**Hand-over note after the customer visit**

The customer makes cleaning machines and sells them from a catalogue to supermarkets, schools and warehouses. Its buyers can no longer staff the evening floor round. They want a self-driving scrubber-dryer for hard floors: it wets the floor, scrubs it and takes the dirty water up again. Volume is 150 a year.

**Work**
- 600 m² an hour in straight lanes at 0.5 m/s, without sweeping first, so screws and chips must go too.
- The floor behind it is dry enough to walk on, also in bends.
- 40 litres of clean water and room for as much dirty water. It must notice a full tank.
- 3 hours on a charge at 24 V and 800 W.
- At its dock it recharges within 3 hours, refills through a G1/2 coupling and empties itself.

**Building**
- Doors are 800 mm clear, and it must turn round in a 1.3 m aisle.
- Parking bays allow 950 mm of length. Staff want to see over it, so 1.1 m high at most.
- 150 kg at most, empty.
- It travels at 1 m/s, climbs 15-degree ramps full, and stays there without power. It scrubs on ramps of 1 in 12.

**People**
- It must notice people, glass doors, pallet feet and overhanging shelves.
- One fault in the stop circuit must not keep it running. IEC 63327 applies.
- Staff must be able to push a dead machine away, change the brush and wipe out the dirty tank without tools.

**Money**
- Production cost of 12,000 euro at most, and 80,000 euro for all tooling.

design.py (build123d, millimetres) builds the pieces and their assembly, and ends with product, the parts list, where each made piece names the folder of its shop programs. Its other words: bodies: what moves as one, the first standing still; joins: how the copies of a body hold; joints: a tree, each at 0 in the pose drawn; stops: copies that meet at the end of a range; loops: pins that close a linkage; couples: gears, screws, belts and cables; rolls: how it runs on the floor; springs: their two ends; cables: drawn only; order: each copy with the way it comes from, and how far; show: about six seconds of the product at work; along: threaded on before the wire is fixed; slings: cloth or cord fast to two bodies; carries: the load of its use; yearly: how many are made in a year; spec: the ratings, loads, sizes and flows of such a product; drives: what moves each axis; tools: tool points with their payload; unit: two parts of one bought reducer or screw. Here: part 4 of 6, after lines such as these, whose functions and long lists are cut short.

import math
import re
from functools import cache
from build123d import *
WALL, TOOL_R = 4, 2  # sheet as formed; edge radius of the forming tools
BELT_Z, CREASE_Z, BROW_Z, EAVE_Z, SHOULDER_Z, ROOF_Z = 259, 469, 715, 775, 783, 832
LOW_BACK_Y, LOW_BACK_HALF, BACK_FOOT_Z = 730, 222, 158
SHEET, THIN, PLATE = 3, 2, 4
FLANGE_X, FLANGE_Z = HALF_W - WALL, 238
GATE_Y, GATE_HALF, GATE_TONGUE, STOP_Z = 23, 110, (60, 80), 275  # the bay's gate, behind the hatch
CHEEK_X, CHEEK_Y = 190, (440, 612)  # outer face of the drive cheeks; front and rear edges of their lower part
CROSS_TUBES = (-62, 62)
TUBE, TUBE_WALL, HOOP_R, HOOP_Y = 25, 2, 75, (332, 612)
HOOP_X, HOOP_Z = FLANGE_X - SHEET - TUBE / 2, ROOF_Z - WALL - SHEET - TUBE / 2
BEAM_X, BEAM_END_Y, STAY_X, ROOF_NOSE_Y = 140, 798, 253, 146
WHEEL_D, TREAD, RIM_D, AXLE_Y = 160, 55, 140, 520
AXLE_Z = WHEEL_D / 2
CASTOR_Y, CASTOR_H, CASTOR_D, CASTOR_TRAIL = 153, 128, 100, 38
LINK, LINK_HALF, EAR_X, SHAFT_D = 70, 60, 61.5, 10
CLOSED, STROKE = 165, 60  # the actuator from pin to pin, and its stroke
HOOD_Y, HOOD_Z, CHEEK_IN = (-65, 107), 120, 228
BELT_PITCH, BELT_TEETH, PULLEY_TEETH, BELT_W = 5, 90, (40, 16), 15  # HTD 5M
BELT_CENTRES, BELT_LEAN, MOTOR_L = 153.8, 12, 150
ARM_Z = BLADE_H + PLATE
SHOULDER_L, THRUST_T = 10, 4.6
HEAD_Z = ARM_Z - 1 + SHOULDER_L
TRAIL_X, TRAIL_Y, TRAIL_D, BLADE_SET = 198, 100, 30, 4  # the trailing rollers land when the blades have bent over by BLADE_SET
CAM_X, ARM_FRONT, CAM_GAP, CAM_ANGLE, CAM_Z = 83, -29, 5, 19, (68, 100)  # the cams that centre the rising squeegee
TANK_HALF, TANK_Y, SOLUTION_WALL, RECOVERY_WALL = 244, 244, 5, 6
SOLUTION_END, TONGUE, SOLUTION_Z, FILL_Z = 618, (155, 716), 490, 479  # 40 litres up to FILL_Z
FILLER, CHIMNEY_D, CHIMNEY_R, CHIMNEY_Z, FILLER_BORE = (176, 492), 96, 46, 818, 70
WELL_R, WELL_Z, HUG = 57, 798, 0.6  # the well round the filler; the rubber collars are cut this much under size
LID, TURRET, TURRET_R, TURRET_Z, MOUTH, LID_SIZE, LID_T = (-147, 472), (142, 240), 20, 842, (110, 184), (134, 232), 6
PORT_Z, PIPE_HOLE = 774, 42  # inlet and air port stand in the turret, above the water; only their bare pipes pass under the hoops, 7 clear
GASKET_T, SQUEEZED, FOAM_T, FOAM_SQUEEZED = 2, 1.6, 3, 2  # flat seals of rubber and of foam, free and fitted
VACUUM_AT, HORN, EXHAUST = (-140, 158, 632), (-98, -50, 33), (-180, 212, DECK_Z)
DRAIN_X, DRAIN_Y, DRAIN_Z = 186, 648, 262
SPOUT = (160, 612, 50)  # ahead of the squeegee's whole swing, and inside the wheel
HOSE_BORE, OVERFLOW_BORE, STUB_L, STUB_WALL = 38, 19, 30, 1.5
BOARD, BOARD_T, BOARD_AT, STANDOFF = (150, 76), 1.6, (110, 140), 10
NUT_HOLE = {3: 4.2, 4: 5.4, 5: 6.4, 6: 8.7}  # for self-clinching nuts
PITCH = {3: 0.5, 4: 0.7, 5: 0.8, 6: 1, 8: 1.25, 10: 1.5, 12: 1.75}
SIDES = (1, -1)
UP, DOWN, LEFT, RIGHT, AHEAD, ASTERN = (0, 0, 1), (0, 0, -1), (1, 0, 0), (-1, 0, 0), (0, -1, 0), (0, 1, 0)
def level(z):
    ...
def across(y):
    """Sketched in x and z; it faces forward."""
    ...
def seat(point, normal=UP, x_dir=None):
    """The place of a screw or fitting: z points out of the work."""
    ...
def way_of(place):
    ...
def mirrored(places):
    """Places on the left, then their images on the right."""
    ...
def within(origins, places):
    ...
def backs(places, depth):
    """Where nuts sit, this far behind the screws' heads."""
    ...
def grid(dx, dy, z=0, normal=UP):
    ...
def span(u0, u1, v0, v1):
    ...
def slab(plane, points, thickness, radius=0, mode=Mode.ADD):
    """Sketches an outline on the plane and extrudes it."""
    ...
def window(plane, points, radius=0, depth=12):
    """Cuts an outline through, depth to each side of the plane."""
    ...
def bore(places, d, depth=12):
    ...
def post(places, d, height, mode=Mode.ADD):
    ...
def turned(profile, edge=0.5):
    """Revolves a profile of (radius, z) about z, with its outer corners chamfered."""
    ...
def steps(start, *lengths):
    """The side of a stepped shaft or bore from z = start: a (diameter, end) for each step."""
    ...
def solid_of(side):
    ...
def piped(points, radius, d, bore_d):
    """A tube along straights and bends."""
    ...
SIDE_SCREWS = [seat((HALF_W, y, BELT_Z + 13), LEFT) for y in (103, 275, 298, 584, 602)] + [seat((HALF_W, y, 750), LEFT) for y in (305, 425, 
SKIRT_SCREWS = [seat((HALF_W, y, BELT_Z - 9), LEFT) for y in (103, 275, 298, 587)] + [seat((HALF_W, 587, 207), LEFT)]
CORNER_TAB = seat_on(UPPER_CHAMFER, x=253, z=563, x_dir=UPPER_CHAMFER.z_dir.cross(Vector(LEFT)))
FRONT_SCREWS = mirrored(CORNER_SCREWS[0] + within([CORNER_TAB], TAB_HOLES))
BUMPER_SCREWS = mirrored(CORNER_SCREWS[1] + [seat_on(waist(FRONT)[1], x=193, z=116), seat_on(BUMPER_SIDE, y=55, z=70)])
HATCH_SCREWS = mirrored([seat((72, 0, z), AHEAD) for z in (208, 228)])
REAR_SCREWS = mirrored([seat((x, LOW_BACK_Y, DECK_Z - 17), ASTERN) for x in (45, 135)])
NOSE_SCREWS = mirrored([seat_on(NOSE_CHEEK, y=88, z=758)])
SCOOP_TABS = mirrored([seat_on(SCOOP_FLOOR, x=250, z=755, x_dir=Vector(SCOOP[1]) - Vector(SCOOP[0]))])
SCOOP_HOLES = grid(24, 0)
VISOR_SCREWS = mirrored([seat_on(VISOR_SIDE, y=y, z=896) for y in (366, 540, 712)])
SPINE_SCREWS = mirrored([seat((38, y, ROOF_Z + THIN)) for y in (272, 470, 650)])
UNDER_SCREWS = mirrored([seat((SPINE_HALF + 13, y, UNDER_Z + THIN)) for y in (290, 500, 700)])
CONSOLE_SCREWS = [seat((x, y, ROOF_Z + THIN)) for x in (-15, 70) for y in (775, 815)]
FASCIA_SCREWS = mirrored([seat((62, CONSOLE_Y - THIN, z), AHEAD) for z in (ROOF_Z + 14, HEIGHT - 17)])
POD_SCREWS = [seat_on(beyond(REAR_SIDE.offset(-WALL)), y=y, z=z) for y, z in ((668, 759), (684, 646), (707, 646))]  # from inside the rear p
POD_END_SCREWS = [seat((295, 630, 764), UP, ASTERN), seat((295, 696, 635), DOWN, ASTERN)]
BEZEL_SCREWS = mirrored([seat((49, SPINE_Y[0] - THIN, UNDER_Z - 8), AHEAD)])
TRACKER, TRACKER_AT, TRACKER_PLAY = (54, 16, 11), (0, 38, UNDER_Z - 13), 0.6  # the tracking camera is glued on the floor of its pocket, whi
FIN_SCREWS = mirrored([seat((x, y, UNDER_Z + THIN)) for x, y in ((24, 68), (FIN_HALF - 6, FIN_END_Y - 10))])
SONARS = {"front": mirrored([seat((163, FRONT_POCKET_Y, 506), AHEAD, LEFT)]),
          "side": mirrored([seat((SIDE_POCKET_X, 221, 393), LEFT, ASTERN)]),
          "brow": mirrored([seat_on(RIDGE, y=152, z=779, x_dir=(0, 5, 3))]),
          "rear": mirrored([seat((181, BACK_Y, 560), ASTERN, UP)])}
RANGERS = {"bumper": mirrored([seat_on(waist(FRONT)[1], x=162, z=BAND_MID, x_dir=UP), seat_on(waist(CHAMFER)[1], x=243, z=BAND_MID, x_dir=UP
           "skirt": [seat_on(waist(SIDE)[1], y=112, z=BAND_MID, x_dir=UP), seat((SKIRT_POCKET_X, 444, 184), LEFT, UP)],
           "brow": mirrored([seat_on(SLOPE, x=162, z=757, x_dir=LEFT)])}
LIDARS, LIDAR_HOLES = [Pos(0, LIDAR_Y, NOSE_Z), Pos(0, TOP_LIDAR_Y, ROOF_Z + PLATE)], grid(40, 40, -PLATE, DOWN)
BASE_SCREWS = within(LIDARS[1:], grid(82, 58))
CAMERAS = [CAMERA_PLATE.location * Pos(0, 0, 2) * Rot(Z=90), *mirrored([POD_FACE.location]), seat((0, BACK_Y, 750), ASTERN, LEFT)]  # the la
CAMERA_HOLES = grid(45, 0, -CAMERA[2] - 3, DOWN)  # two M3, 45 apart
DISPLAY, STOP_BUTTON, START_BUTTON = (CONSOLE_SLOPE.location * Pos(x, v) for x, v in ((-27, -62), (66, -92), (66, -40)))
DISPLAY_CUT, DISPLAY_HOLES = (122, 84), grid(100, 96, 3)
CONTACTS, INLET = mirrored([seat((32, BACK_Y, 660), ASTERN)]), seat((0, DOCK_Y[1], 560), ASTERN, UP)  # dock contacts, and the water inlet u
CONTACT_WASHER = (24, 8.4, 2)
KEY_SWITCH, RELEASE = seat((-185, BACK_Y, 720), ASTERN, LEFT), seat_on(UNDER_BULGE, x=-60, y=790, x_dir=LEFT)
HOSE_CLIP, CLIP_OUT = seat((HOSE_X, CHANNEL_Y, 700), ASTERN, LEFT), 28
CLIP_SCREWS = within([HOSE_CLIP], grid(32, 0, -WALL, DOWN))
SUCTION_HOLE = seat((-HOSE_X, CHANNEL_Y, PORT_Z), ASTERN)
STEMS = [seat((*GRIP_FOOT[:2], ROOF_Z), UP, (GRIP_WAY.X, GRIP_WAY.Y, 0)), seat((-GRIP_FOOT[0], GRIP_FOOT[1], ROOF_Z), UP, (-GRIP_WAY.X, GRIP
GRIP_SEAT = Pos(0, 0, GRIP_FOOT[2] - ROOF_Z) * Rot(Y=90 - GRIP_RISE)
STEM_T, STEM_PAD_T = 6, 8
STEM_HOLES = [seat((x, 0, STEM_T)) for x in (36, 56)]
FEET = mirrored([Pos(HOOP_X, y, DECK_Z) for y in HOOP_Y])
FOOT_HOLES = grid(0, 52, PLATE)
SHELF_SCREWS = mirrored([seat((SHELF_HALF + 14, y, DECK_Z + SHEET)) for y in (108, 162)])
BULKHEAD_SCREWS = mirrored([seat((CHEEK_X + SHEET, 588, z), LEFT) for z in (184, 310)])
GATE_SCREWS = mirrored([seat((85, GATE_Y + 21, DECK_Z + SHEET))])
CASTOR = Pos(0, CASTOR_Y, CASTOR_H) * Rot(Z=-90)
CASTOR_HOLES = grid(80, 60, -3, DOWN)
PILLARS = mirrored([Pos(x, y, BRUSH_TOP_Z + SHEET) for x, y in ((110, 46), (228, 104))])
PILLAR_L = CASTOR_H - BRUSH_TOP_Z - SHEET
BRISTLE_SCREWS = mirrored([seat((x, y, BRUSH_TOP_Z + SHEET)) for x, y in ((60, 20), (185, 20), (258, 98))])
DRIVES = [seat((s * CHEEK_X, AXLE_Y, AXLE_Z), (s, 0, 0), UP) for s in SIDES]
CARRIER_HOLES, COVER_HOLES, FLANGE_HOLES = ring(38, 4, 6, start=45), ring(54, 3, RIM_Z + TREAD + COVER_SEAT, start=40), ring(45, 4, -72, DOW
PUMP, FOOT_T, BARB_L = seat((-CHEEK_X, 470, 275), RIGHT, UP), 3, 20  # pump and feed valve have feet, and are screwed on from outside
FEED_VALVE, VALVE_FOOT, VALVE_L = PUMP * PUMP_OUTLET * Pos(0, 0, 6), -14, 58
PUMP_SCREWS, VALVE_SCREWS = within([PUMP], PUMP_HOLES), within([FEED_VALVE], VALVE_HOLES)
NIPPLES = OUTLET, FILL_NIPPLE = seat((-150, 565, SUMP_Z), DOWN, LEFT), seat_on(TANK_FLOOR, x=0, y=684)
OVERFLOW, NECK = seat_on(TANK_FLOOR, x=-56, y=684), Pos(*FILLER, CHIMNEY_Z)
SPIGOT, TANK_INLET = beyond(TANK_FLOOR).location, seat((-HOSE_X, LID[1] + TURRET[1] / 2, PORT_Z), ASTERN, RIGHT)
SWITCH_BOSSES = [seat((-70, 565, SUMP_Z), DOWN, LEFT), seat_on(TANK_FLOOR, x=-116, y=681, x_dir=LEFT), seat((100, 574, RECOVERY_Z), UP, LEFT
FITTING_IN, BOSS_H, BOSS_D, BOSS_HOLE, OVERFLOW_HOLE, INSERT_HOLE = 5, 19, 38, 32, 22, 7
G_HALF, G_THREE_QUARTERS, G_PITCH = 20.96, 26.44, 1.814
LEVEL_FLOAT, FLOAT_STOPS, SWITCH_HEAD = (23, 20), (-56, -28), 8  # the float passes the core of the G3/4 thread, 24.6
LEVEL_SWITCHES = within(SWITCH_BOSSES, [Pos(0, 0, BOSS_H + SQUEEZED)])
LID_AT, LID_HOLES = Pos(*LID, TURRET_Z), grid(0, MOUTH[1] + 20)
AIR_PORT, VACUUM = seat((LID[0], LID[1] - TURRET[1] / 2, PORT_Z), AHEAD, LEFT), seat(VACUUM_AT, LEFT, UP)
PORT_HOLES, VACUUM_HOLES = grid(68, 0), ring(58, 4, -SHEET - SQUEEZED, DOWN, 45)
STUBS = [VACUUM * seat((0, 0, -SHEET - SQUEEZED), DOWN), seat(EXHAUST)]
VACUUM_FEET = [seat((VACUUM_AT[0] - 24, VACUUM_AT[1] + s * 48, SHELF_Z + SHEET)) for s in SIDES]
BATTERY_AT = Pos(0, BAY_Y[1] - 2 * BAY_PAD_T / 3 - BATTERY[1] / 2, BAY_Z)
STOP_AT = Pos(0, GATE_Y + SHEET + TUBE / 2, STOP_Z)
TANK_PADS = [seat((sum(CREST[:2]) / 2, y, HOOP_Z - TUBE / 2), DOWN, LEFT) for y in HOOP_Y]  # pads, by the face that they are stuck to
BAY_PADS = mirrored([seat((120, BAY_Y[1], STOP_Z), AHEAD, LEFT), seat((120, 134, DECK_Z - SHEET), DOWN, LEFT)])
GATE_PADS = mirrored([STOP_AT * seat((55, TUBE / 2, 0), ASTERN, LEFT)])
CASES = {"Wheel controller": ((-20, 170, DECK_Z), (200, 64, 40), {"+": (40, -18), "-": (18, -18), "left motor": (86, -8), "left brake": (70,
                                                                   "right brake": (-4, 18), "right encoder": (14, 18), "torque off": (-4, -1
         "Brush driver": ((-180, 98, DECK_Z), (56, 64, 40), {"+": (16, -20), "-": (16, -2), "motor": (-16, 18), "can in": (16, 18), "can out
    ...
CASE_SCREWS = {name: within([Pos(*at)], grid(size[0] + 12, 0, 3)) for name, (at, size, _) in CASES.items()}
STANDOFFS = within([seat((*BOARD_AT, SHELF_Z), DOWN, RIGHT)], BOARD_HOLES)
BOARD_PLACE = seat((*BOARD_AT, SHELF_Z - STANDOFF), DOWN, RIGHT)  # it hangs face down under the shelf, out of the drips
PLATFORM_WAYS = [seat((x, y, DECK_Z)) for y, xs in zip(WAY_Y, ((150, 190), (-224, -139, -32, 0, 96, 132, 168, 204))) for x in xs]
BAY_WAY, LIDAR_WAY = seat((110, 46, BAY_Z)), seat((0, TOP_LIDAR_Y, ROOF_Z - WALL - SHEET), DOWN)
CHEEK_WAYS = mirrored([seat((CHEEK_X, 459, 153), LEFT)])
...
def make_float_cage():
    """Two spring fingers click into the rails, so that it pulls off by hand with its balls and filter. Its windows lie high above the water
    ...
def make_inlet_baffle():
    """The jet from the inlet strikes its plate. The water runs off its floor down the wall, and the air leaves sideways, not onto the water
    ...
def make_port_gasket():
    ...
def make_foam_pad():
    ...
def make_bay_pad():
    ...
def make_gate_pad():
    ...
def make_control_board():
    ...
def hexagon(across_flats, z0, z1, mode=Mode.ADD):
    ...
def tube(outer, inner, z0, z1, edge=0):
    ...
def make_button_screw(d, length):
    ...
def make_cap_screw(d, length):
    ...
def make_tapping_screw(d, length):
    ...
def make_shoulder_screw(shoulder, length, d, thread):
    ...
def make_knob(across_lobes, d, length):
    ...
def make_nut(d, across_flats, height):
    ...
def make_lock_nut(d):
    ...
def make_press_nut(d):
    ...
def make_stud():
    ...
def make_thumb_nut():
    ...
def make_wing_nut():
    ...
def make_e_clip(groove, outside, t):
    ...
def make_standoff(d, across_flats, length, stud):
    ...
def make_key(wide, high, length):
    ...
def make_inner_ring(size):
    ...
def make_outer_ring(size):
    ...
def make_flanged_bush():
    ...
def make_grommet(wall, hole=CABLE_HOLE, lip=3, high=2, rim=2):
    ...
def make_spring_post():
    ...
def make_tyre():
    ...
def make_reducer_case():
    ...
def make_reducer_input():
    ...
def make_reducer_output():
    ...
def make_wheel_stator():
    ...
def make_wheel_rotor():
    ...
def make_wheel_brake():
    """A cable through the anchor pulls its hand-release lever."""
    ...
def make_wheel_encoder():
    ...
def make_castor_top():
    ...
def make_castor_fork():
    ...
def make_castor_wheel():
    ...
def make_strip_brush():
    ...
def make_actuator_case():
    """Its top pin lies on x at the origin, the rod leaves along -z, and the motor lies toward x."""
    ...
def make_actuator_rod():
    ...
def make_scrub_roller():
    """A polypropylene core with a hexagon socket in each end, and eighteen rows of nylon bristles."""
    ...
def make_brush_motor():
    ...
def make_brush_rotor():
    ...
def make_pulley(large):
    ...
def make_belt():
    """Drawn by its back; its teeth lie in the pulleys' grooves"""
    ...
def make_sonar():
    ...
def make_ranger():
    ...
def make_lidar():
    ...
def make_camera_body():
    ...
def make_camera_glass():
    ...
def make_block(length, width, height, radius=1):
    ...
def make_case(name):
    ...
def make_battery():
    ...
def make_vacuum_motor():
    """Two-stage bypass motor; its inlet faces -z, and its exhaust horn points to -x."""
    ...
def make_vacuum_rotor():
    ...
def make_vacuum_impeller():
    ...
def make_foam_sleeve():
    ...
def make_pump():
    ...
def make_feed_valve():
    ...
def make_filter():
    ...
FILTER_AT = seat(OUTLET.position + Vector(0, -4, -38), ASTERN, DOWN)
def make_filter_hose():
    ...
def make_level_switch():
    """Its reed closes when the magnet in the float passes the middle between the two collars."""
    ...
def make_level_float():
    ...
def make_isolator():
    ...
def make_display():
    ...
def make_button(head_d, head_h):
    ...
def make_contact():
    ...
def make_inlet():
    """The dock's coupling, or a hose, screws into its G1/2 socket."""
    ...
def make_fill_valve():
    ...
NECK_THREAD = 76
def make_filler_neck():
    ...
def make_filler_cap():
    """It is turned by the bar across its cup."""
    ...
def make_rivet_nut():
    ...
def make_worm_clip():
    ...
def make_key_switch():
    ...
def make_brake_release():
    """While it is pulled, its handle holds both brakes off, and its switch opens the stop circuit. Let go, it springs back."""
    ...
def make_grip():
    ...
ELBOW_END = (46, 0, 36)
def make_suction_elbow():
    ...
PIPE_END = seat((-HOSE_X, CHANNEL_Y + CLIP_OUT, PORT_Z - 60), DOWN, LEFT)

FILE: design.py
SUCTION_CUFF = PIPE_END * Pos(0, 0, -24)


def make_inlet_pipe():
    """Pushed in from outside, through rubber seals in the rear panel and the tank, which take up the tanks' scatter. The suction hose goes on its outer end, in the open."""
    x, y, _ = PIPE_END.position
    with BuildPart() as pipe:
        piped([(TANK_INLET * Pos(0, 0, -14)).position, (x, y, PORT_Z), PIPE_END.position], 22, HOSE_BORE, PIPE_BORE)
    return pipe.part


DRAIN_END_Y, DRAIN_CUFF, DRAIN_VALVE_Z, PIPE_BORE = LOW_BACK_Y - 14, 34, 222, 33


def make_drain_coupling():
    with BuildPart() as coupling:
        turned(steps(4, (45, 6), (47, 13), (45, 36), (47, 43), (45, 48)) + steps(48, (HOSE_BORE - 1.5, 4)), 0)
    return coupling.part


def make_drain_pipe():
    foot, branch, length = seat((DRAIN_X, DRAIN_Y, DRAIN_VALVE_Z)), seat((DRAIN_X, DRAIN_Y, DRAIN_Z), ASTERN), SOLUTION_Z - 24 - DRAIN_VALVE_Z
    with BuildPart() as pipe:
        post([foot], HOSE_BORE, length)
        post([branch], HOSE_BORE - 0.5, DRAIN_END_Y - DRAIN_Y)
        post([branch * Pos(0, 0, DRAIN_END_Y - DRAIN_Y - 7)], HOSE_BORE + 1, 4)  # the bead behind which the hose is clipped
        post([foot], PIPE_BORE, length, Mode.SUBTRACT)
        post([branch], PIPE_BORE - 1, DRAIN_END_Y - DRAIN_Y, Mode.SUBTRACT)
    return pipe.part


def make_drain_valve():
    with BuildPart() as valve:
        turned(steps(-66, (38, -52), (48, 0), (PIPE_BORE - 0.1, 14)) + steps(14, (25, -52), (32.1, -66)))
        slab(across(-20), span(-28, 28, -52, -2), 52, 4)
    return valve.part


def make_drain_spout():
    x, y, z = SPOUT
    with BuildPart() as spout:
        piped([(DRAIN_X, DRAIN_Y, DRAIN_VALVE_Z - 52), (DRAIN_X, DRAIN_Y, 142), (x, y, 98), (x, y, z)], 24, 32, 28)
    return spout.part


def corrugated(points, start, end, bore_d=HOSE_BORE, cuffs=(20, 20), rib=3):
    """A hose through the points, with a plain cuff at each end, which is 6% under size."""
    route = Edge.make_spline([Vector(p) for p in points], [Vector(start), Vector(end)])
    count = round((route.length - sum(cuffs)) / 10) * 2
    stations = [(0, rib), *((cuffs[0] + k * (route.length - sum(cuffs)) / count, rib * (1 - k % 2)) for k in range(count + 1)), (route.length, rib)]
    planes, x_dir = [], None
    for s, _ in stations:
        planes.append(Plane(seat(route.position_at(s / route.length), route.tangent_at(s / route.length), x_dir)))
        x_dir = planes[-1].x_dir
    outside = [Wire.make_circle(bore_d / 2 + 1 + r, p) for p, (_, r) in zip(planes, stations)]
    inside = [Wire.make_circle(bore_d / 2 * (1 if 1 < k < len(planes) - 2 else 0.94), p) for k, p in enumerate(planes)]
    ends = [Face(outside[k], [inside[k]]) for k in (0, -1)]
    with BuildPart() as hose:
        add(Solid(Shell([*Shell.make_loft(outside, ruled=True).faces(), *Shell.make_loft(inside, ruled=True).faces(), *ends])).fix())
    return hose.part


def make_suction_hose():
    mouth = SQUEEGEE * ELBOW * seat(Vector(ELBOW_END) - Vector(14, 0, 0), LEFT)
    way, (x, y, z) = way_of(mouth), SUCTION_CUFF.position
    return corrugated([mouth.position, mouth.position + way * 22, mouth.position + way * 45, (-150, 790, 118), (-225, 785, 140), (-246, 775, 205), (-200, 776, 300), (-142, 802, 385), (x, y - 4, 465),
                       *((x, y, z - down) for down in (200, 140, 80, 40, 0))], way, UP, cuffs=(60, 40))


DRAIN_CAP = HOSE_CLIP * seat((0, -62, CLIP_OUT), (0, -1, 0))  # the hose's mouth is stowed above the full tank's water
DRAIN_CUFF_AT = seat((DRAIN_X, DRAIN_END_Y - DRAIN_CUFF, DRAIN_Z), ASTERN, DOWN)


def make_drain_hose():
    x, y, z = DRAIN_CAP.position
    return corrugated([*((DRAIN_CUFF_AT * Pos(0, 0, along_it)).position for along_it in (0, 20, 40, 52, 62)), (DRAIN_X + 3, 778, 232), (172, 782, 190), (130, 776, 194), (x - 8, 768, 250), (x - 4, 786, 360), (x, y - 6, 455),
                       *((x, y, z - down) for down in (240, 180, 120, 60, 0))], ASTERN, UP, cuffs=(56, 84))


def make_drain_cap():
    with BuildPart() as cap:
        turned(solid_of(steps(-14, (HOSE_BORE, 0), (48, 8))), 1)
    return cap.part


AIR_CUFF = AIR_PORT * Pos(0, 0, PIPE_OUT - 24)
EXHAUST_CUFFS = [VACUUM * seat(HORN, RIGHT, UP) * Pos(0, 0, -20), STUBS[1] * Rot(Z=-90) * Pos(0, 0, 6)]


def cuff(place):
    """Points along a hose's straight end, from its mouth on."""
    return [(place * Pos(0, 0, z)).position for z in (0, 14, 28)]


def make_exhaust_hose():
    top, foot = EXHAUST_CUFFS
    return corrugated([*cuff(top), (top.position + foot.position) / 2, *cuff(foot)[::-1]], DOWN, DOWN, cuffs=(24, 26))


def make_air_hose():
    x, y, z = VACUUM_AT
    return corrugated([*cuff(AIR_CUFF), (LID[0] - 12, 250, PORT_Z + 1), (-200, 204, z + 112), (-228, y + 8, z + 46), (-208, y, z + 8), *cuff(STUBS[0] * Pos(0, 0, 6))[::-1]],
                      AHEAD, LEFT, cuffs=(24, 26))


def make_set_screw(d, length):
    with BuildPart() as screw:
        turned(solid_of(steps(-length, (d, 0))), 0.3)
        hexagon(d / 2, -2, 0, Mode.SUBTRACT)
    return screw.part


def make_circlip():
    with BuildPart() as clip:
        add(tube(19.5, 14.3, 5.05, 6.05))
        window(level(0), span(0, 12, -1, 1))
    return clip.part


def make_float_ball():
    with BuildPart() as ball:
        Sphere(BALL_D / 2)
    return ball.part


def make_service_socket():
    with BuildPart() as socket:
        add(make_block(52, 24, 3, 3))
        slab(level(0), span(-21.8, 21.8, -7.8, 7.8), -18, 2)
        bore(grid(20, 0, 3), 8, 14)
    return socket.part


# ======== The assembly
HERE = Location()
ACTUATOR_CASES, ACTUATOR_RODS = ([seat(pin, top - low, x_dir) for pin, top, low, x_dir in zip(pins, TOP_PINS, LUG_PINS, (RIGHT, LEFT))] for pins in (TOP_PINS, LUG_PINS))
PINS = [seat(p, LEFT) for p in TOP_PINS + LUG_PINS]
SHAFTS = [seat(p, LEFT) for p in PIVOTS]
BUSHES = within(LINKS, [seat((s * LINK_HALF, y, 0), (s, 0, 0)) for y in (0, LINK) for s in SIDES])
SHAFT_CLIPS = within(SHAFTS, [seat((0, 0, s * CLIP_AT), (0, 0, s)) for s in SIDES])
PIN_CLIPS = within(PINS, [seat((0, 0, s * PIN_CLIP_AT), (0, 0, s)) for s in SIDES])
WHEEL_RINGS = within(DRIVES, [Pos(0, 0, z) for z in WHEEL_BEARINGS])
DECK_HUBS = within([DECK], HUBS)
ROLLER_RINGS = within(DECK_HUBS, [Pos(0, 0, z) for z in (HOUSING_IN, 5 - BEARING_6002[2])])
PULLEYS = [DECK_HUBS[0] * Pos(x, 0, PULLEY_Z) for x in (0, BELT_CENTRES)]
CASTOR_NUTS = within([CASTOR], grid(80, 60, PLATE))
CASTOR_AXLE = CASTOR * seat((-CASTOR_TRAIL, 0, CASTOR_D / 2 - CASTOR_H), ASTERN)
SWING_PIN = SQUEEGEE * seat((0, 0, HEAD_Z), DOWN)
TRAILERS, GAUGES = within([SQUEEGEE], TRAIL_AXLES), within([DECK], GAUGE_AXLES)
SPRING_WAY = (SPRING_ENDS[1] - SPRING_ENDS[0]).normalized()
SPRINGS = mirrored([seat(SPRING_ENDS[0] + SPRING_WAY * 2, SPRING_WAY)])
GRIPS = within(STEMS, [GRIP_SEAT])
CAGE = AIR_PORT * CAGE_PLACE
LEVEL_FLOATS = [place * Pos(0, 0, FLOAT_STOPS[0] if way_of(place).Z > 0 else FLOAT_STOPS[1] - LEVEL_FLOAT[1]) for place in LEVEL_SWITCHES]
PUMP_HOSE, PUMP_HOSE_L = FEED_VALVE * Pos(0, 0, -4 - BARB_L), 2 * BARB_L + 2
PIPE_RIM = (PIPE_HOLE - HOSE_BORE + HUG) / 2
DRAIN_VALVE = seat((DRAIN_X, DRAIN_Y, DRAIN_VALVE_Z), UP, ASTERN)
WORM_CLIPS = within([DRAIN_CUFF_AT, *EXHAUST_CUFFS, SUCTION_CUFF, AIR_CUFF * Rot(Z=90)], [Pos(0, 0, 5)])
INSERTS, LID_KNOBS = (within([LID_AT * Pos(0, 0, z)], LID_HOLES) for z in (0, FOAM_SQUEEZED + LID_T))
PRESS_NUTS = {d: [(sheet, p) for sheet, sets in NUTS.items() for size, places in sets if size == d for p in places] for d in NUT_HOLE}
NUT_SEATS = {d: [p for _, p in nuts] for d, nuts in PRESS_NUTS.items()}
HOUSING_NUTS, THUMB_NUTS = within(DECK_HUBS, HUB_HOLES), within([DECK * Pos(THIN, 0, 0)], DOOR_HOLES)
STUDS = within(HOUSING_NUTS, [Pos(0, 0, -5 - SHEET)]) + within(THUMB_NUTS, [Pos(0, 0, -2 * SHEET - THIN)]) + backs(within([DECK], TRAY_PINS), 0)
ARM_NUTS = backs(within([SQUEEGEE], mirrored(TRAIL_SCREWS)), SHEET + PLATE)
HEAD_NUTS = backs([SWING_PIN, SQUEEGEE * STOP_SCREW], PLATE)
ALL_SONARS = [p for places in SONARS.values() for p in places]
SEAL_SEATS, SEAL_T = BUMPER_SCREWS + mirrored(SKIRT_SCREWS), 0.5  # in the splash zone the screws have sealing washers
ON_SEALANT, ON_WASHER = [Pos(0, 0, 0.15)], [Pos(0, 0, SEAL_T)]
ALL_RANGERS = within(RANGERS["bumper"] + mirrored(RANGERS["skirt"]) + RANGERS["brow"], ON_SEALANT)

# Screws: kind, thread, length, places. Those on the drives, the deck and the handles that have no lock nut go in with medium thread locker.
SCREWS = {
    "Side screw": ("ISO7380", 5, 10, mirrored(SIDE_SCREWS)), "Skirt screw": ("ISO7380", 5, 10, within(mirrored(SKIRT_SCREWS), ON_WASHER)),
    "Front screw": ("ISO7380", 5, 10, FRONT_SCREWS), "Bumper screw": ("ISO7380", 5, 12, within(BUMPER_SCREWS, ON_WASHER)), "Rear screw": ("ISO7380", 5, 10, REAR_SCREWS),
    "Hatch screw": ("ISO7380", 4, 8, HATCH_SCREWS), "Nose screw": ("TAPPING", 4.2, 13, NOSE_SCREWS), "Scoop screw": ("ISO7380", 3, 8, within(SCOOP_TABS, SCOOP_HOLES)),
    "Visor screw": ("ISO7380", 4, 8, VISOR_SCREWS), "Spine screw": ("ISO7380", 5, 12, SPINE_SCREWS), "Underplate screw": ("ISO7380", 4, 6, UNDER_SCREWS),
    "Console screw": ("ISO7380", 5, 12, CONSOLE_SCREWS), "Fascia screw": ("ISO7380", 4, 6, FASCIA_SCREWS), "Pod screw": ("TAPPING", 4.2, 13, mirrored(POD_SCREWS)),
    "Pod end screw": ("TAPPING", 2.9, 6.5, mirrored(POD_END_SCREWS)), "Bezel screw": ("ISO7380", 4, 6, BEZEL_SCREWS), "Base screw": ("ISO7380", 5, 14, BASE_SCREWS),
    "Fin screw": ("TAPPING", 4.2, 13, FIN_SCREWS), "Clip screw": ("TAPPING", 4.2, 13, CLIP_SCREWS), "Stem screw": ("ISO7380", 6, 20, within(STEMS, STEM_HOLES)),
    "Handle screw": ("ISO7380", 8, 25, backs(GRIPS, STEM_T)), "Lidar screw": ("ISO7380", 3, 10, within(LIDARS, LIDAR_HOLES)),
    "Camera screw": ("ISO7380", 3, 6, within(CAMERAS, CAMERA_HOLES)), "Foot screw": ("ISO4762", 6, 12, within(FEET, FOOT_HOLES)),
    "Shelf screw": ("ISO7380", 5, 10, SHELF_SCREWS), "Bulkhead screw": ("ISO4762", 6, 12, BULKHEAD_SCREWS),
    "Castor bolt": ("ISO4762", 8, 20, within([CASTOR], CASTOR_HOLES)), "Screen screw": ("ISO7380", 3, 8, within([DISPLAY], DISPLAY_HOLES)),

    "Valve screw": ("ISO7380", 4, 8, VALVE_SCREWS), "Gate screw": ("ISO7380", 5, 10, GATE_SCREWS),
    "Pillar screw": ("ISO7380", 6, 16, within(PILLARS, [seat((0, 0, -SHEET), DOWN)]) + within(PILLARS, [seat((0, 0, PILLAR_L + PLATE))])),
    "Bristle screw": ("TAPPING", 4.2, 13, BRISTLE_SCREWS), "Carrier screw": ("ISO7380", 6, 20, within(DRIVES, CARRIER_HOLES)),
    "Flange screw": ("ISO4762", 6, 16, within(DRIVES, FLANGE_HOLES)), "Wheel screw": ("ISO7380", 10, 20, within(DRIVES, [Pos(0, 0, AXLE_END + WASHER_T)])), "Cover screw": ("ISO7380", 4, 10, within(DRIVES, COVER_HOLES)),
    "Pump screw": ("ISO7380", 4, 10, PUMP_SCREWS), "Port screw": ("TAPPING", 4.2, 19, PORT_SCREWS),
    "Vacuum screw": ("ISO7380", 5, 12, within([VACUUM], VACUUM_HOLES)), "Bracket screw": ("ISO7380", 4, 8, VACUUM_FEET),
    "Case screw": ("ISO7380", 4, 8, [p for places in CASE_SCREWS.values() for p in places]),
    "Board screw": ("ISO7380", 3, 6, within(STANDOFFS, [Pos(0, 0, STANDOFF + BOARD_T)])),
    "Motor screw": ("ISO7380", 6, 12, within([DECK * BRUSH_MOTOR], MOTOR_HOLES)),
    "Guard screw": ("ISO7380", 4, 8, within([DECK], GUARD_HOLES)), "Tray screw": ("ISO7380", 4, 8, within([DECK], TRAY_SCREWS)),
    "Large set screw": ("ISO4026", 4, 10, [PULLEYS[0] * seat((0, 17.5, 4), ASTERN)]), "Small set screw": ("ISO4026", 4, 6, [PULLEYS[1] * seat((9.5, 0, 4), LEFT)]),
    "Blade bolt": ("ISO7380", 5, 40, within([SQUEEGEE], BLADE_BOLTS)), "Shoe screw": ("ISO4762", 5, 20, within([SQUEEGEE], SHOE_SCREWS)),
    "End screw": ("ISO4762", 5, 20, within([SQUEEGEE], END_SCREWS)), "Arm screw": ("ISO7380", 5, 14, within([SQUEEGEE], mirrored(TRAIL_SCREWS))),
    "Stop screw": ("ISO4762", 8, 16, [SQUEEGEE * STOP_SCREW]),
}


@cache
def screw_of(kind, d, length):
    return {"TAPPING": make_tapping_screw, "ISO7380": make_button_screw, "ISO4762": make_cap_screw, "ISO4026": make_set_screw}[kind](d, length)


def twins(x, t):
    """A flat piece that stands from x to x + t, and its twin on the right."""
    return [HERE, Pos(-2 * x - t, 0, 0)]


def at(places, piece):
    return [place * piece for place in places]


def screws(name):
    *size, places = SCREWS[name]
    return at(places, screw_of(*size))


def cased(name):
    return Pos(*CASES[name][0]) * make_case(name)


if __name__ == "__main__":
    assembly = Compound(children=[
        HERE * make_platform(),  # Platform-1
        *at(twins(CHEEK_X, -PLATE), make_drive_cheek()),  # Drive cheek
        HERE * make_sump_tray(),  # Sump tray-1
        HERE * make_splash_wall(),  # Splash wall-1
        HERE * make_valve_bracket(),  # Valve bracket-1
        HERE * make_battery_tray(),  # Battery tray-1
        *at([Pos(0, AXLE_Y + y, AXLE_Z) for y in CROSS_TUBES], make_cross_tube()),  # Cross tube
        HERE * make_nose_wall(),  # Nose wall-1
        HERE * make_battery_gate(),  # Battery gate-1
        STOP_AT * make_battery_stop(),  # Battery stop-1
        *at(twins(EAR_X, SHEET), make_nose_web()),  # Nose web
        HERE * make_castor_plate(),  # Castor plate-1
        HERE * make_lidar_shroud(),  # Lidar shroud-1
        *at(TOP_LUGS[:2], make_platform_lug()),  # Platform lug
        *at(TOP_LUGS[2:], make_bulkhead_lug()),  # Bulkhead lug
        HERE * make_bulkhead(),  # Bulkhead-1
        *at(twins(EAR_X, SHEET), make_bulkhead_ear()),  # Bulkhead ear
        *at(twins(CAM_X, PLATE), make_centring_cam()),  # Centring cam
        *at([Pos(0, y, 0) for y in HOOP_Y], make_hoop()),  # Hoop
        *at([Pos(p.position) * Rot(Z=180 * (p.position.X < 0)) for p in FEET], make_hoop_foot()),  # Hoop foot
        *at(twins(FLANGE_X, -SHEET), make_side_rail()),  # Side rail
        *at(twins(STAY_X, SHEET), make_brow_stay()),  # Brow stay
        *at([Pos(s * BEAM_X, 0, HOOP_Z) for s in SIDES], make_handle_beam()),  # Handle beam
        HERE * make_roof_plate(),  # Roof plate-1
        HERE * make_dock_plate(),  # Dock plate-1
        CAMERAS[3] * make_camera_bridge(),  # Camera bridge-1
        *at([HERE, Pos(0, 0, 2 * (ROOF_Z - WALL - SHEET) - STEM_PAD_T) * Rot(Y=180)], make_stem_pad()),  # Stem pad
        *at(NUT_SEATS[3], make_press_nut(3)),  # Press nut M3
        *at(NUT_SEATS[4], make_press_nut(4)),  # Press nut M4
        *at(NUT_SEATS[5], make_press_nut(5)),  # Press nut M5
        *at(NUT_SEATS[6], make_press_nut(6)),  # Press nut M6
        HERE * make_shelf(),  # Shelf-1
        *at([CORNER_TAB, mirrored([CORNER_TAB])[1] * Rot(Z=180)], make_corner_tab()),  # Corner tab
        *at(PLATFORM_WAYS + SHELF_WAYS + [BAY_WAY, LIDAR_WAY], make_grommet(SHEET)),  # Cable grommet
        *at(CHEEK_WAYS, make_grommet(PLATE)),  # Cheek grommet
        *at(DUCT_WAYS, make_grommet(THIN)),  # Duct grommet
        SPINE_WAY * Pos(0, 0, THIN) * make_grommet(THIN + WALL + SHEET),  # Roof grommet-1
        DRAIN_HOLE * make_grommet(WALL, DRAIN_D, 7, 4),  # Hose grommet-1
        SUCTION_HOLE * make_grommet(WALL, PIPE_HOLE, rim=PIPE_RIM),  # Pipe grommet-1
        TANK_INLET * make_grommet(RECOVERY_WALL, PIPE_HOLE, rim=PIPE_RIM),  # Tank grommet-1
        HERE * make_front_panel(),  # Front panel-1
        HERE * make_bumper(),  # Bumper-1
        HERE * make_left_side_panel(),  # Left side panel-1
        HERE * make_right_side_panel(),  # Right side panel-1
        HERE * make_left_skirt(),  # Left skirt-1
        HERE * make_right_skirt(),  # Right skirt-1
        *at(SEAL_SEATS, tube(9.5, 5, 0, SEAL_T)),  # Sealing washer
        HERE * make_brow(),  # Brow-1
        HERE * make_top_cover(),  # Top cover-1
        FRONT_SEAL * make_front_seal(),  # Front seal-1
        *at(ROOF_SEALS, make_roof_seal()),  # Roof seal
        HERE * make_turret_collar(),  # Turret collar-1
        HERE * make_filler_well(),  # Filler well-1
        HERE * make_filler_collar(),  # Filler collar-1
        HERE * make_rear_panel(),  # Rear panel-1
        HERE * make_visor(),  # Visor-1
        HERE * make_underplate(),  # Underplate-1
        HERE * make_spine(),  # Spine-1
        HERE * make_spine_bezel(),  # Spine bezel-1
        HERE * make_camera_fin(),  # Camera fin-1
        Pos(TRACKER_AT) * make_block(*TRACKER),  # Tracking camera-1
        HERE * make_light_lens(),  # Light lens-1
        HERE * make_light_frame(),  # Light frame-1
        HERE * make_light_back(),  # Light back-1
        *at(LED_BARS, make_block(90, 12, 3)),  # LED bar
        HERE * make_hatch(),  # Hatch-1
        *at(HATCH_POSTS, make_standoff(4, 7, GATE_Y - SHEET, 6)),  # Hatch standoff
        SERVICE_SOCKET * make_service_socket(),  # Service socket-1
        ISOLATOR * make_isolator(),  # Isolator-1
        HERE * make_camera_plate(),  # Camera plate-1
        HERE * make_left_pod(),  # Left pod-1
        HERE * make_right_pod(),  # Right pod-1
        *at(CAMERAS, make_camera_body()),  # Depth camera
        *at(CAMERAS, make_camera_glass()),  # Camera glass
        *at(LIDARS, make_lidar()),  # Lidar
        HERE * make_lidar_base(),  # Lidar base-1
        *at(ALL_SONARS, make_sonar()),  # Ultrasonic sensor
        *at(ALL_RANGERS, make_ranger()),  # Range sensor
        *at(SCOOP_TABS, make_scoop_tab()),  # Scoop tab
        HERE * make_console_tub(),  # Console tub-1
        HERE * make_console_hood(),  # Console hood-1
        HERE * make_console_fascia(),  # Console fascia-1
        DISPLAY * make_display(),  # Touchscreen-1
        STOP_BUTTON * make_button(40, 26),  # Stop button-1
        START_BUTTON * make_button(24, 12),  # Start button-1
        KEY_SWITCH * make_key_switch(),  # Key switch-1
        RELEASE * make_brake_release(),  # Brake release-1
        *at([*backs([STOP_BUTTON, START_BUTTON], THIN), ISOLATOR, *backs([KEY_SWITCH, RELEASE], WALL)], tube(29, 22, 0, 6)),  # Button nut
        *at(STEMS, make_handle_stem()),  # Handle stem
        *at(GRIPS, make_handle_bar()),  # Handle bar
        *at(GRIPS, make_grip()),  # Grip
        *at(CONTACTS, make_contact()),  # Charge contact
        *at(backs(CONTACTS, WALL), tube(*CONTACT_WASHER[:2], 0, CONTACT_WASHER[2])),  # Contact washer
        *at([p for k in (0, 1) for p in backs(CONTACTS, WALL + CONTACT_WASHER[2] + 6.8 * k)], make_nut(8, 13, 6.8)),  # Contact nut
        INLET * make_inlet(),  # Water inlet-1
        INLET * seat((0, 0, -SHEET), DOWN) * make_nut(G_THREE_QUARTERS, 32, 6),  # Inlet nut-1
        INLET * make_fill_valve(),  # Fill valve-1
        HOSE_CLIP * make_hose_clip(),  # Hose clip-1
        *at(PILLARS, make_brush_pillar()),  # Brush pillar
        HERE * make_brush_carrier(),  # Brush carrier-1
        HERE * make_strip_brush(),  # Strip brush-1
        CASTOR * make_castor_top(),  # Castor top-1
        CASTOR * make_castor_fork(),  # Castor fork-1
        CASTOR_AXLE * make_castor_wheel(),  # Castor wheel-1
        *at(CASTOR_NUTS, make_nut(8, 14, 6.5)),  # Castor nut
        *at(DRIVES, make_reducer_case()),  # Reducer case
        *at(DRIVES, make_reducer_input()),  # Reducer input
        *at(DRIVES, make_reducer_output()),  # Reducer output
        *at(DRIVES, make_wheel_stator()),  # Wheel stator
        *at(DRIVES, make_wheel_rotor()),  # Wheel rotor
        *at(DRIVES, make_wheel_brake()),  # Wheel brake
        *at(DRIVES, make_wheel_encoder()),  # Wheel encoder
        *at(DRIVES, make_bearing_carrier()),  # Bearing carrier
        *at(WHEEL_RINGS, make_outer_ring(BEARING_6005)),  # Wheel bearing outer
        *at(WHEEL_RINGS, make_inner_ring(BEARING_6005)),  # Wheel bearing inner
        *at(DRIVES, make_axle()),  # Axle
        *at(within(DRIVES, [INNER_KEY_AT]), make_key(*INNER_KEY)),  # Axle key
        *at(within(DRIVES, [HUB_KEY_AT]), make_block(HUB_KEY[2], *HUB_KEY[:2], 0.3)),  # Hub key
        *at(DRIVES, make_bearing_spacer()),  # Bearing spacer
        *at(DRIVES, make_seal_sleeve()),  # Seal sleeve
        *at(DRIVES, tube(47, 32, SLEEVE_Z + 1, SLEEVE_Z + 8, 0.5)),  # Shaft seal
        *at(DRIVES, make_wheel_hub()),  # Wheel hub
        *at(DRIVES, make_tyre()),  # Tyre
        *at(DRIVES, make_wheel_washer()),  # Wheel washer
        *at(DRIVES, make_wheel_cover()),  # Wheel cover
        *at(LINKS, make_lift_link()),  # Lift link
        *at([*BUSHES, SQUEEGEE * seat((0, 0, ARM_Z), DOWN)], make_flanged_bush()),  # Bush
        *at(SHAFTS, make_link_shaft()),  # Link shaft
        *at(SHAFT_CLIPS, make_e_clip(8, 16, 1)),  # Shaft clip
        *at(ACTUATOR_CASES, make_actuator_case()),  # Actuator case
        *at(ACTUATOR_RODS, make_actuator_rod()),  # Actuator rod
        *at(PINS, make_actuator_pin()),  # Actuator pin
        *at(PIN_CLIPS, make_e_clip(5, 11, 0.7)),  # Pin clip
        *at(DECK_LUGS, make_deck_lug()),  # Deck lug
        *at(HEAD_LUGS, make_head_lug()),  # Head lug
        DECK * make_deck_hood(),  # Deck hood-1
        DECK * make_deck_drive_plate(),  # Deck drive plate-1
        DECK * make_deck_side_plate(),  # Deck side plate-1
        *at(within([DECK], twins(EAR_X, SHEET)), make_deck_post()),  # Deck post
        DECK * make_spray_bar(),  # Spray bar-1
        DECK * make_debris_tray(),  # Debris tray-1
        DECK * make_tray_flap(),  # Tray flap-1
        DECK * make_idler_door(),  # Idler door-1
        DECK * make_idler_cover(),  # Idler cover-1
        *at(STUDS, make_stud()),  # Stud
        *at(THUMB_NUTS, make_thumb_nut()),  # Thumb nut
        *at(HOUSING_NUTS, make_lock_nut(5)),  # Housing nut
        *at(DECK_HUBS, make_roller_housing()),  # Roller housing
        *at(ROLLER_RINGS, make_outer_ring(BEARING_6002)),  # Roller bearing outer
        *at(ROLLER_RINGS, make_inner_ring(BEARING_6002)),  # Roller bearing inner
        DECK_HUBS[0] * make_drive_spindle(),  # Drive spindle-1
        DECK_HUBS[1] * make_idler_spindle(),  # Idler spindle-1
        *at(DECK_HUBS, make_circlip()),  # Spindle circlip
        DECK_HUBS[0] * seat((4.5, 0, PULLEY_KEY_Z), LEFT, UP) * make_key(5, 5, 16),  # Pulley key-1
        DECK_HUBS[1] * Pos(0, 0, -CHEEK_IN - SHEET) * make_scrub_roller(),  # Scrub roller-1
        DECK * BRUSH_MOTOR * make_brush_motor(),  # Brush motor-1
        DECK * BRUSH_MOTOR * make_brush_rotor(),  # Brush rotor-1
        PULLEYS[0] * make_pulley(True),  # Roller pulley-1
        PULLEYS[1] * make_pulley(False),  # Motor pulley-1
        DECK_HUBS[0] * make_belt(),  # Belt-1
        DECK_HUBS[0] * make_belt_guard(),  # Belt guard-1
        SQUEEGEE * make_head_plate(),  # Head plate-1
        *at(within([SQUEEGEE], twins(EAR_X, SHEET)), make_head_ear()),  # Head ear
        *at(mirrored(SPRING_POSTS), make_spring_post()),  # Spring post
        *at(SPRINGS, make_squeegee_spring()),  # Squeegee spring
        SWING_PIN * make_shoulder_screw(10, SHOULDER_L, 8, 13),  # Swing pin-1
        *at(HEAD_NUTS, make_lock_nut(8)),  # Head nut
        SQUEEGEE * Pos(0, 0, ARM_Z + PLATE) * make_thrust_washer(),  # Thrust washer-1
        SQUEEGEE * make_swing_arm(),  # Swing arm-1
        *at(within([SQUEEGEE], KNOBS), make_knob(40, 8, 25)),  # Star knob
        SQUEEGEE * make_squeegee_bar(),  # Squeegee bar-1
        SQUEEGEE * make_squeegee_carrier(),  # Squeegee carrier-1
        SQUEEGEE * make_rear_blade(),  # Rear blade-1
        SQUEEGEE * make_front_blade(),  # Front blade-1
        SQUEEGEE * make_rear_strap(),  # Rear strap-1
        SQUEEGEE * make_front_strap(),  # Front strap-1
        *at(within([SQUEEGEE], WING_NUTS), make_wing_nut()),  # Wing nut
        *at(within([SQUEEGEE], twins(TRAIL_X, SHEET)), make_roller_arm()),  # Roller arm
        *at(TRAILERS, make_trailing_roller()),  # Trailing roller
        *at(GAUGES, make_trailing_roller()),  # Gauge roller
        *at(TRAILERS + GAUGES, make_shoulder_screw(8, 20, 6, 11)),  # Roller axle
        *at(backs(TRAILERS + GAUGES, SHEET), make_lock_nut(6)),  # Axle nut
        *at(ARM_NUTS, make_lock_nut(5)),  # Arm nut
        SQUEEGEE * SHOE * make_suction_shoe(),  # Suction shoe-1
        SQUEEGEE * ELBOW * make_suction_elbow(),  # Suction elbow-1
        HERE * make_suction_hose(),  # Suction hose-1
        HERE * make_solution_tank(),  # Solution tank-1
        HERE * make_recovery_tank(),  # Recovery tank-1
        SPIGOT * make_hose_spigot(),  # Hose spigot-1
        HERE * make_inlet_pipe(),  # Inlet pipe-1
        TANK_INLET * make_inlet_baffle(),  # Inlet baffle-1
        *at(NIPPLES, make_hose_nipple()),  # Hose nipple
        OVERFLOW * make_overflow_nipple(),  # Overflow nipple-1
        NECK * make_filler_neck(),  # Filler neck-1
        NECK * make_filler_cap(),  # Filler cap-1
        *at(SWITCH_BOSSES, make_switch_boss()),  # Switch boss
        *at(SWITCH_BOSSES, tube(34, 26.5, BOSS_H, BOSS_H + GASKET_T)),  # Switch seal
        *at(LEVEL_SWITCHES, make_level_switch()),  # Level switch
        *at(LEVEL_FLOATS, make_level_float()),  # Level float
        *at(INSERTS, make_rivet_nut()),  # Lid insert
        LID_AT * make_lid_gasket(),  # Lid gasket-1
        LID_AT * Pos(0, 0, FOAM_SQUEEZED) * make_tank_lid(),  # Tank lid-1
        *at(LID_KNOBS, make_knob(25, 5, 16)),  # Lid knob
        AIR_PORT * make_standpipe(),  # Standpipe-1
        AIR_PORT * make_standpipe_gasket(),  # Standpipe gasket-1
        CAGE * make_float_cage(),  # Float cage-1

        *at(within([CAGE], BALLS), make_float_ball()),  # Float ball
        CAGE * tube(CAGE_D + 12, CAGE_D - 1, -52, -6.5),  # Float filter-1
        *at(TANK_PADS, make_foam_pad()),  # Foam pad
        *at(BAY_PADS, make_bay_pad()),  # Bay pad
        *at(GATE_PADS, make_gate_pad()),  # Gate pad
        VACUUM * make_port_gasket(),  # Port gasket-1
        *at(STUBS, make_hose_stub()),  # Hose stub
        HERE * make_vacuum_bracket(),  # Vacuum bracket-1
        VACUUM * make_vacuum_motor(),  # Vacuum motor-1
        VACUUM * make_vacuum_rotor(),  # Vacuum rotor-1
        VACUUM * make_vacuum_impeller(),  # Vacuum impeller-1
        VACUUM * make_foam_sleeve(),  # Foam sleeve-1
        HERE * make_air_hose(),  # Air hose-1
        HERE * make_exhaust_hose(),  # Exhaust hose-1
        *at(WORM_CLIPS, make_worm_clip()),  # Worm clip
        SPIGOT * make_drain_coupling(),  # Drain coupling-1
        HERE * make_drain_pipe(),  # Drain pipe-1
        DRAIN_VALVE * make_drain_valve(),  # Drain valve-1
        HERE * make_drain_spout(),  # Drain spout-1
        HERE * make_drain_hose(),  # Drain hose-1
        DRAIN_CAP * make_drain_cap(),  # Drain cap-1
        HERE * make_filter_hose(),  # Filter hose-1
        FILTER_AT * make_filter(),  # Water filter-1
        PUMP * make_pump(),  # Pump-1
        FEED_VALVE * make_feed_valve(),  # Feed valve-1
        PUMP_HOSE * tube(18, 11.6, 0, PUMP_HOSE_L),  # Pump hose-1
        *at([PUMP_HOSE * Pos(0, 0, z) for z in (3, PUMP_HOSE_L - 11)], tube(19.2, 17.6, 0, 8)),  # Spring clip
        BATTERY_AT * make_battery(),  # Battery-1
        cased("Wheel controller"),  # Wheel controller-1
        cased("Brush driver"),  # Brush driver-1
        cased("Vacuum driver"),  # Vacuum driver-1
        cased("Contactor"),  # Contactor-1
        cased("Fuse block"),  # Fuse block-1
        cased("Charge diode"),  # Charge diode-1
        cased("Computer"),  # Computer-1
        cased("Converter"),  # Converter-1
        cased("Safety relay"),  # Safety relay-1
        *at(STANDOFFS, tube(NUT_HOLE[3], 3, 0, STANDOFF)),  # Board standoff
        BOARD_PLACE * make_control_board(),  # Control board-1
        *screws("Side screw"),  # Side screw
        *screws("Skirt screw"),  # Skirt screw
        *screws("Front screw"),  # Front screw
        *screws("Bumper screw"),  # Bumper screw
        *screws("Rear screw"),  # Rear screw
        *screws("Hatch screw"),  # Hatch screw
        *screws("Nose screw"),  # Nose screw
        *screws("Scoop screw"),  # Scoop screw
        *screws("Visor screw"),  # Visor screw
        *screws("Spine screw"),  # Spine screw
        *screws("Underplate screw"),  # Underplate screw
        *screws("Console screw"),  # Console screw
        *screws("Fascia screw"),  # Fascia screw
        *screws("Pod screw"),  # Pod screw
        *screws("Pod end screw"),  # Pod end screw
        *screws("Bezel screw"),  # Bezel screw
        *screws("Base screw"),  # Base screw
        *screws("Fin screw"),  # Fin screw
        *screws("Clip screw"),  # Clip screw
        *screws("Stem screw"),  # Stem screw
        *screws("Handle screw"),  # Handle screw
        *screws("Lidar screw"),  # Lidar screw
        *screws("Camera screw"),  # Camera screw
        *screws("Foot screw"),  # Foot screw
        *screws("Shelf screw"),  # Shelf screw
        *screws("Bulkhead screw"),  # Bulkhead screw
        *screws("Castor bolt"),  # Castor bolt
        *screws("Screen screw"),  # Screen screw
        *screws("Valve screw"),  # Valve screw
        *screws("Gate screw"),  # Gate screw
        *screws("Pillar screw"),  # Pillar screw
        *screws("Bristle screw"),  # Bristle screw
        *screws("Carrier screw"),  # Carrier screw
        *screws("Flange screw"),  # Flange screw
        *screws("Wheel screw"),  # Wheel screw
        *screws("Cover screw"),  # Cover screw
        *screws("Pump screw"),  # Pump screw
        *screws("Port screw"),  # Port screw
        *screws("Vacuum screw"),  # Vacuum screw
        *screws("Bracket screw"),  # Bracket screw
        *screws("Case screw"),  # Case screw
        *screws("Board screw"),  # Board screw
        *screws("Motor screw"),  # Motor screw
        *screws("Guard screw"),  # Guard screw
        *screws("Tray screw"),  # Tray screw
        *screws("Large set screw"),  # Large set screw
        *screws("Small set screw"),  # Small set screw
        *screws("Blade bolt"),  # Blade bolt
        *screws("Shoe screw"),  # Shoe screw
        *screws("End screw"),  # End screw
        *screws("Arm screw"),  # Arm screw
        *screws("Stop screw"),  # Stop screw
    ])


# ======== The product
def copies(name, *numbers):
    """The names of a piece's copies: those given, or all of a screw's."""
    return [f"{name}-{n}" for n in numbers or range(1, len(SCREWS[name][3]) + 1)]


def first(name, count, start=1):
    return copies(name, *range(start, start + count))


def one(*names):
    return [f"{name}-1" for name in names]


def xyz(point):
    return [round(v, 3) for v in (point.position if isinstance(point, Location) else Vector(point))]


def made(material, finish, *names, **more):
    return {name: {"folder": name.lower().replace(" ", "_"), "material": material, "finish": finish, **more} for name in names}


def bought(title, material, finish, grams, *threads, **more):
    return {"bought": title, "material": material, "finish": finish, "grams": grams, **({"threads": [t for group in threads for t in group]} if threads else {}), **more}


def threads(places, d, start, end, male=False, pitch=None):
    return [{"male": male, "d": d, "pitch": pitch or PITCH[d], "from": xyz(p * Pos(0, 0, start)), "to": xyz(p * Pos(0, 0, end))} for p in places]


def joined(how, base, others):
    return [[other, base, how] for other in others]


def pairs(how, these, those):
    return [[a, b, how] for a, b in zip(these, those)]


def put(names, way=None, travel=None, **more):
    return {"put": [names] if isinstance(names, str) else names, **({"from": xyz(way)} if way else {}), **({"travel": travel} if travel else {}), **more}


def fitted(name, places, numbers, travel):
    """A step for each way that these copies go in."""
    ways = {}
    for n in numbers:
        ways.setdefault(tuple(xyz(way_of(places[n - 1]))), []).append(f"{name}-{n}")
    return [put(names, way, travel) for way, names in ways.items()]


def driven(name, *numbers):
    _, _, length, places = SCREWS[name]
    return fitted(name, places, numbers or range(1, len(places) + 1), length + 2)


def group(name, steps_aside, way=None, travel=None, **more):
    return [{"group": name, "steps": steps_aside}, put("@" + name, way, travel, **more)]


def nuts_of(*sheets):
    return [f"Press nut M{d}-{k + 1}" for d, nuts in PRESS_NUTS.items() for k, (sheet, _) in enumerate(nuts) if sheet in sheets]


STUDS_OF = {"Deck drive plate-1": (1, 2, 3, 10, 11), "Idler door-1": (4, 5, 6), "Deck side plate-1": (7, 8, 9)}


def pressed(sheet):
    """A sheet, and then its nuts and studs."""
    nuts = [step for d, nuts in PRESS_NUTS.items() for step in fitted(f"Press nut M{d}", NUT_SEATS[d], [k + 1 for k, (s, _) in enumerate(nuts) if s == sheet], 3)]
    return [put(sheet), *nuts, *fitted("Stud", backs(STUDS, 0), STUDS_OF.get(sheet, ()), 18)]


def nutted(sheet, way, travel):
    return group(f"{sheet.lower()} with nuts", pressed(sheet), way, travel)


def hinge(name, on, moves, place, axis, limits=None, **more):
    return {"name": name, "type": "hinge", "on": on, "moves": moves, "at": xyz(place), "axis": xyz(axis), **({"range": [round(v, 2) for v in limits]} if limits else {}), **more}


GREY, DARK, BLACK = "#b4babd paint", "#6c7480 paint", "#15171b paint"
REDUCER, WHEEL_MOTOR = "planetary gearbox reducer 30:1, frame 80, hollow keyed output 20", "brushless motor 24 V 250 W, 0.8 N m at 3000 rpm, 4000 rpm unloaded, frame 80, with hand-release spring brake 1 N m and encoder 1024"
CASTOR_UNIT = "non-marking swivel castor with sealed head, wheel 100, height 128, plate 100 x 85, 150 kg"
ACTUATOR = f"electric linear actuator 24 V, 500 N, 10 mm/s, stroke {STROKE}, self-locking, with end switches"
BRUSH_UNIT, VACUUM_UNIT = "dc motor 24 V 300 W, 2400 rpm, IP54", "bypass vacuum motor 24 V 350 W, two stages, tangential exhaust"
CAMERA_UNIT, INLET_UNIT = "stereo depth camera 90 x 21 x 25, USB 3, 5 V 3 W", "bulkhead water inlet, G1/2 socket, with mesh filter, check valve and 10 l/min limiter"
LEVEL_UNIT = f"upright reed level switch, G3/4 plug, magnet float {LEVEL_FLOAT[0]} x {LEVEL_FLOAT[1]}"
FILLER_UNIT = f"spin-weld filler neck {FILLER_BORE} with vented flush screw cap"
PIECES = {
    **made("ABS", GREY, "Front panel", "Left side panel", "Right side panel", "Brow", "Top cover", "Rear panel"),
    **made("ABS", DARK, "Bumper", "Left skirt", "Right skirt"), **made("ABS", "#0a6ee6 paint", "Visor"),
    **made("acrylic", "#22d8f5 plastic", "Light lens"), **made("ABS", "white plastic", "Light frame", "Light back"), **made("acrylic", "clear", "Tank lid"),
    **made("aluminium 5052-H32", GREY, "Hatch", "Console tub", "Console hood", "Console fascia"), **made("aluminium 5052-H32", BLACK, "Spine", "Underplate", "Spine bezel", "Lidar base"),
    **made("mild steel S235", BLACK, "Platform", "Drive cheek", "Battery tray", "Nose web", "Castor plate", "Lidar shroud", "Platform lug", "Bulkhead", "Bulkhead lug", "Bulkhead ear", "Hoop", "Hoop foot",
           "Side rail", "Handle beam", "Roof plate", "Stem pad", "Shelf", "Corner tab", "Vacuum bracket", "Brush carrier", "Lift link", "Scoop tab", "Cross tube", "Nose wall", "Battery stop",
           "Battery gate", "Sump tray", "Brow stay", "Dock plate", "Camera bridge", "Hose stub", "Valve bracket", "Centring cam",
           "Head plate", "Head ear", "Head lug", "Swing arm", "Squeegee carrier", "Roller arm"), **made("structural steel S355", BLACK, "Handle stem"), **made("steel DC01", BLACK, "Splash wall"),
    **made("stainless steel 304", BLACK, "Deck hood", "Deck drive plate", "Deck side plate", "Deck post", "Idler door", "Idler cover", "Deck lug", "Spray bar", "Rear strap", "Front strap"),
    **made("stainless steel 304", "stainless steel", "Debris tray", "Squeegee spring", "Wheel washer"), **made("phosphor bronze", "bronze", "Actuator pin"),
    **made("stainless steel 303", "stainless steel", "Link shaft", "Drive spindle", "Idler spindle", "Seal sleeve", "Bearing spacer", "Axle"),
    **made("aluminium 6061-T6", "aluminium", "Bearing carrier", "Wheel hub", "Roller housing", "Brush pillar", "Handle bar"), **made("aluminium 6061-T6", BLACK, "Squeegee bar"),
    **made("PA12", "white plastic", "Wheel cover"), **made("acetal (POM)", "white plastic", "Thrust washer"), **made("acetal (POM)", "black plastic", "Trailing roller"),
    **made("acetal (POM)", "white plastic", "Gauge roller", folder="trailing_roller"),
    **made("PA12", "#1c2028 plastic", "Camera plate", "Left pod", "Right pod", "Camera fin", "Hose clip", "Belt guard", "Suction shoe", "Standpipe", "Float cage", "Inlet baffle", "Filler well"),
    **made("HDPE", "#e4e8e6 plastic", "Solution tank", "Hose spigot", "Hose nipple", "Overflow nipple", "Switch boss"), **made("HDPE", "#8a9096 plastic", "Recovery tank"),
    **made("rubber NR", "#a81e1e rubber", "Rear blade", "Front blade"), **made("rubber EPDM", "black rubber", "Port gasket", "Front seal", "Roof seal", "Turret collar", "Filler collar", "Tray flap"),
    **made("foam", "black rubber", "Lid gasket", "Standpipe gasket", "Foam pad", "Bay pad", "Gate pad"),
    **made("FR4", "green plastic", "Control board"),
    **{name: {"bought": f"TAPPING {d}x{length}" if kind == "TAPPING" else f"{kind} M{d}x{length}", "finish": "stainless steel"} for name, (kind, d, length, _) in SCREWS.items()},
    **{f"{name} nut": {"bought": f"ISO7040 M{d}"} for name, d in (("Head", 8), ("Axle", 6), ("Arm", 5), ("Housing", 5))},
    **{f"Press nut M{d}": {"bought": f"CLINCH M{d}"} for d in NUT_HOLE}, "Board standoff": {"bought": f"STANDOFF M3x{STANDOFF}"}, "Stud": {"bought": "STUD M5x16"},  # on the deck, nuts and studs are of the hardened stainless kind
    "Thumb nut": {"bought": "DIN466 M5", "finish": "stainless steel"}, "Contact nut": {"bought": "ISO4032 M8"}, "Wing nut": {"bought": "DIN315 M5", "finish": "stainless steel"},
    "Shaft clip": {"bought": "DIN6799 8"}, "Pin clip": {"bought": "DIN6799 5"},
    # All bearings have rubber seals, and the roller's are stainless.
    **{f"Wheel bearing {part}": {"bought": "BEARING 6005"} for part in ("outer", "inner")}, **{f"Roller bearing {part}": {"bought": "BEARING 6002"} for part in ("outer", "inner")},
    "Reducer case": bought(REDUCER, "steel", "aluminium", 1650, threads(CARRIER_HOLES, 6, -10, -21), threads(FLANGE_HOLES, 6, -8, -16)),
    "Reducer input": bought(REDUCER, "steel", "steel", 140), "Reducer output": bought(REDUCER, "steel", "steel", 150),
    "Wheel stator": bought(WHEEL_MOTOR, "steel", BLACK, 1600), "Wheel rotor": bought(WHEEL_MOTOR, "steel", "steel", 600),
    "Wheel brake": bought(WHEEL_MOTOR, "steel", "zinc steel", 750), "Wheel encoder": bought(WHEEL_MOTOR, "plastic", "black plastic", 50),
    "Axle key": bought("parallel key DIN6885 A 6 x 6 x 22", "steel C45", "steel", 6), "Hub key": bought("parallel key DIN6885 B 8 x 7 x 21", "steel C45", "steel", 9),
    "Pulley key": bought("parallel key DIN6885 A 5 x 5 x 16", "steel C45", "steel", 3),
    "Shaft seal": bought("rotary shaft seal 32 x 47 x 7, type A, nbr", "rubber NBR", "black rubber", 14),
    "Tyre": bought("polyurethane tyre 160 x 55, bore 140, for bonding to a rim", "polyurethane", "#9a4a1c plastic", 520),
    "Castor nut": bought("hexagon weld nut DIN 929 M8", "steel", "steel", 6, threads([HERE], 8, 0, 6.5)),
    "Castor top": bought(CASTOR_UNIT, "zinc steel", "zinc steel", 295), "Castor fork": bought(CASTOR_UNIT, "zinc steel", "zinc steel", 304), "Castor wheel": bought(CASTOR_UNIT, "polyurethane", "grey plastic", 198),
    "Strip brush": bought("strip brush, polypropylene back, nylon bristles 55 high, bent to shape", "PP", "#0c0d10 plastic", 260),
    "Bush": bought("flanged plain bush 10 x 12 x 7, flange 18, plastic", "acetal (POM)", "grey plastic", 0.5),
    "Actuator case": bought(ACTUATOR, "aluminium", "aluminium", 673), "Actuator rod": bought(ACTUATOR, "stainless steel", "stainless steel", 217),
    "Scrub roller": bought("cylindrical scrubber brush 110 x 450, nylon bristles, hexagon 22", "PP", "white plastic", 1300),
    "Brush motor": bought(BRUSH_UNIT, "steel", BLACK, 2500, threads(MOTOR_HOLES, 6, -SHEET, -13)), "Brush rotor": bought(BRUSH_UNIT, "steel", "steel", 1100),
    "Roller pulley": bought("timing pulley HTD 5M, 40 teeth, 15 mm belt, bore 15, keyway", "aluminium 6061", "aluminium", 176, threads([seat((0, 20, 4), ASTERN)], 4, 0, -12.5)),
    "Motor pulley": bought("flanged HTD 5M pinion, 16 teeth for a belt of 15, bore 8 with set screw", "aluminium 6061", "aluminium", 28, threads([seat((10, 0, 4), LEFT)], 4, 0, -6)),
    "Belt": bought(f"timing belt HTD 5M, {BELT_W} wide, endless, {BELT_PITCH * BELT_TEETH} long, {BELT_TEETH} teeth", "rubber", "black rubber", 26),
    "Spindle circlip": bought("external circlip DIN 471 15", "spring steel", "blackened steel", 1, flexible=True),
    "Star knob": bought("five-lobe hand knob 40 with stainless stud M8x25", "PA6", "white plastic", 30, threads([HERE], 8, 0, -25, True)),
    "Lid knob": bought("five-lobe hand knob 25 with stainless stud M5x16", "PA6", "black plastic", 8, threads([HERE], 5, 0, -16, True)),
    "Lid insert": bought("closed-end rivet nut M5, stainless, for a wall of 6", "stainless steel", "stainless steel", 3, threads([HERE], 5, 1, -13)),
    "Filler neck": bought(FILLER_UNIT, "HDPE", "#e4e8e6 plastic", 10, threads([HERE], NECK_THREAD, 1, 11, True, 3)),
    "Filler cap": bought(FILLER_UNIT, "PP", "grey plastic", 45, threads([HERE], NECK_THREAD, 1, 11, False, 3)),
    "Spring post": bought("spring anchor M5, stainless", "stainless steel", "stainless steel", 4, threads([HERE], 5, 0, -6, True)),
    "Swing pin": bought("shoulder screw ISO 7379 10 x 10, M8", "stainless steel", "stainless steel", 20, threads([HERE], 8, 0, -13, True)),
    "Roller axle": bought("shoulder screw ISO 7379 8 x 20, M6", "stainless steel", "stainless steel", 15, threads([HERE], 6, 0, -11, True)),
    "Suction elbow": bought("hose elbow 38, 90 degrees, PVC", "PVC", "#9aa6b2 plastic", 35),
    "Suction hose": bought("corrugated suction hose, bore 38, with cuffs", "TPE", "#23211f plastic", 330), "Drain hose": bought("corrugated drain hose, bore 38, with cuffs", "TPE", "#23211f plastic", 220),
    "Exhaust hose": bought("corrugated air hose, bore 38, with cuffs", "TPE", "#23211f plastic", 60), "Air hose": bought("corrugated suction hose, bore 38, with cuffs, short", "TPE", "#23211f plastic", 100),
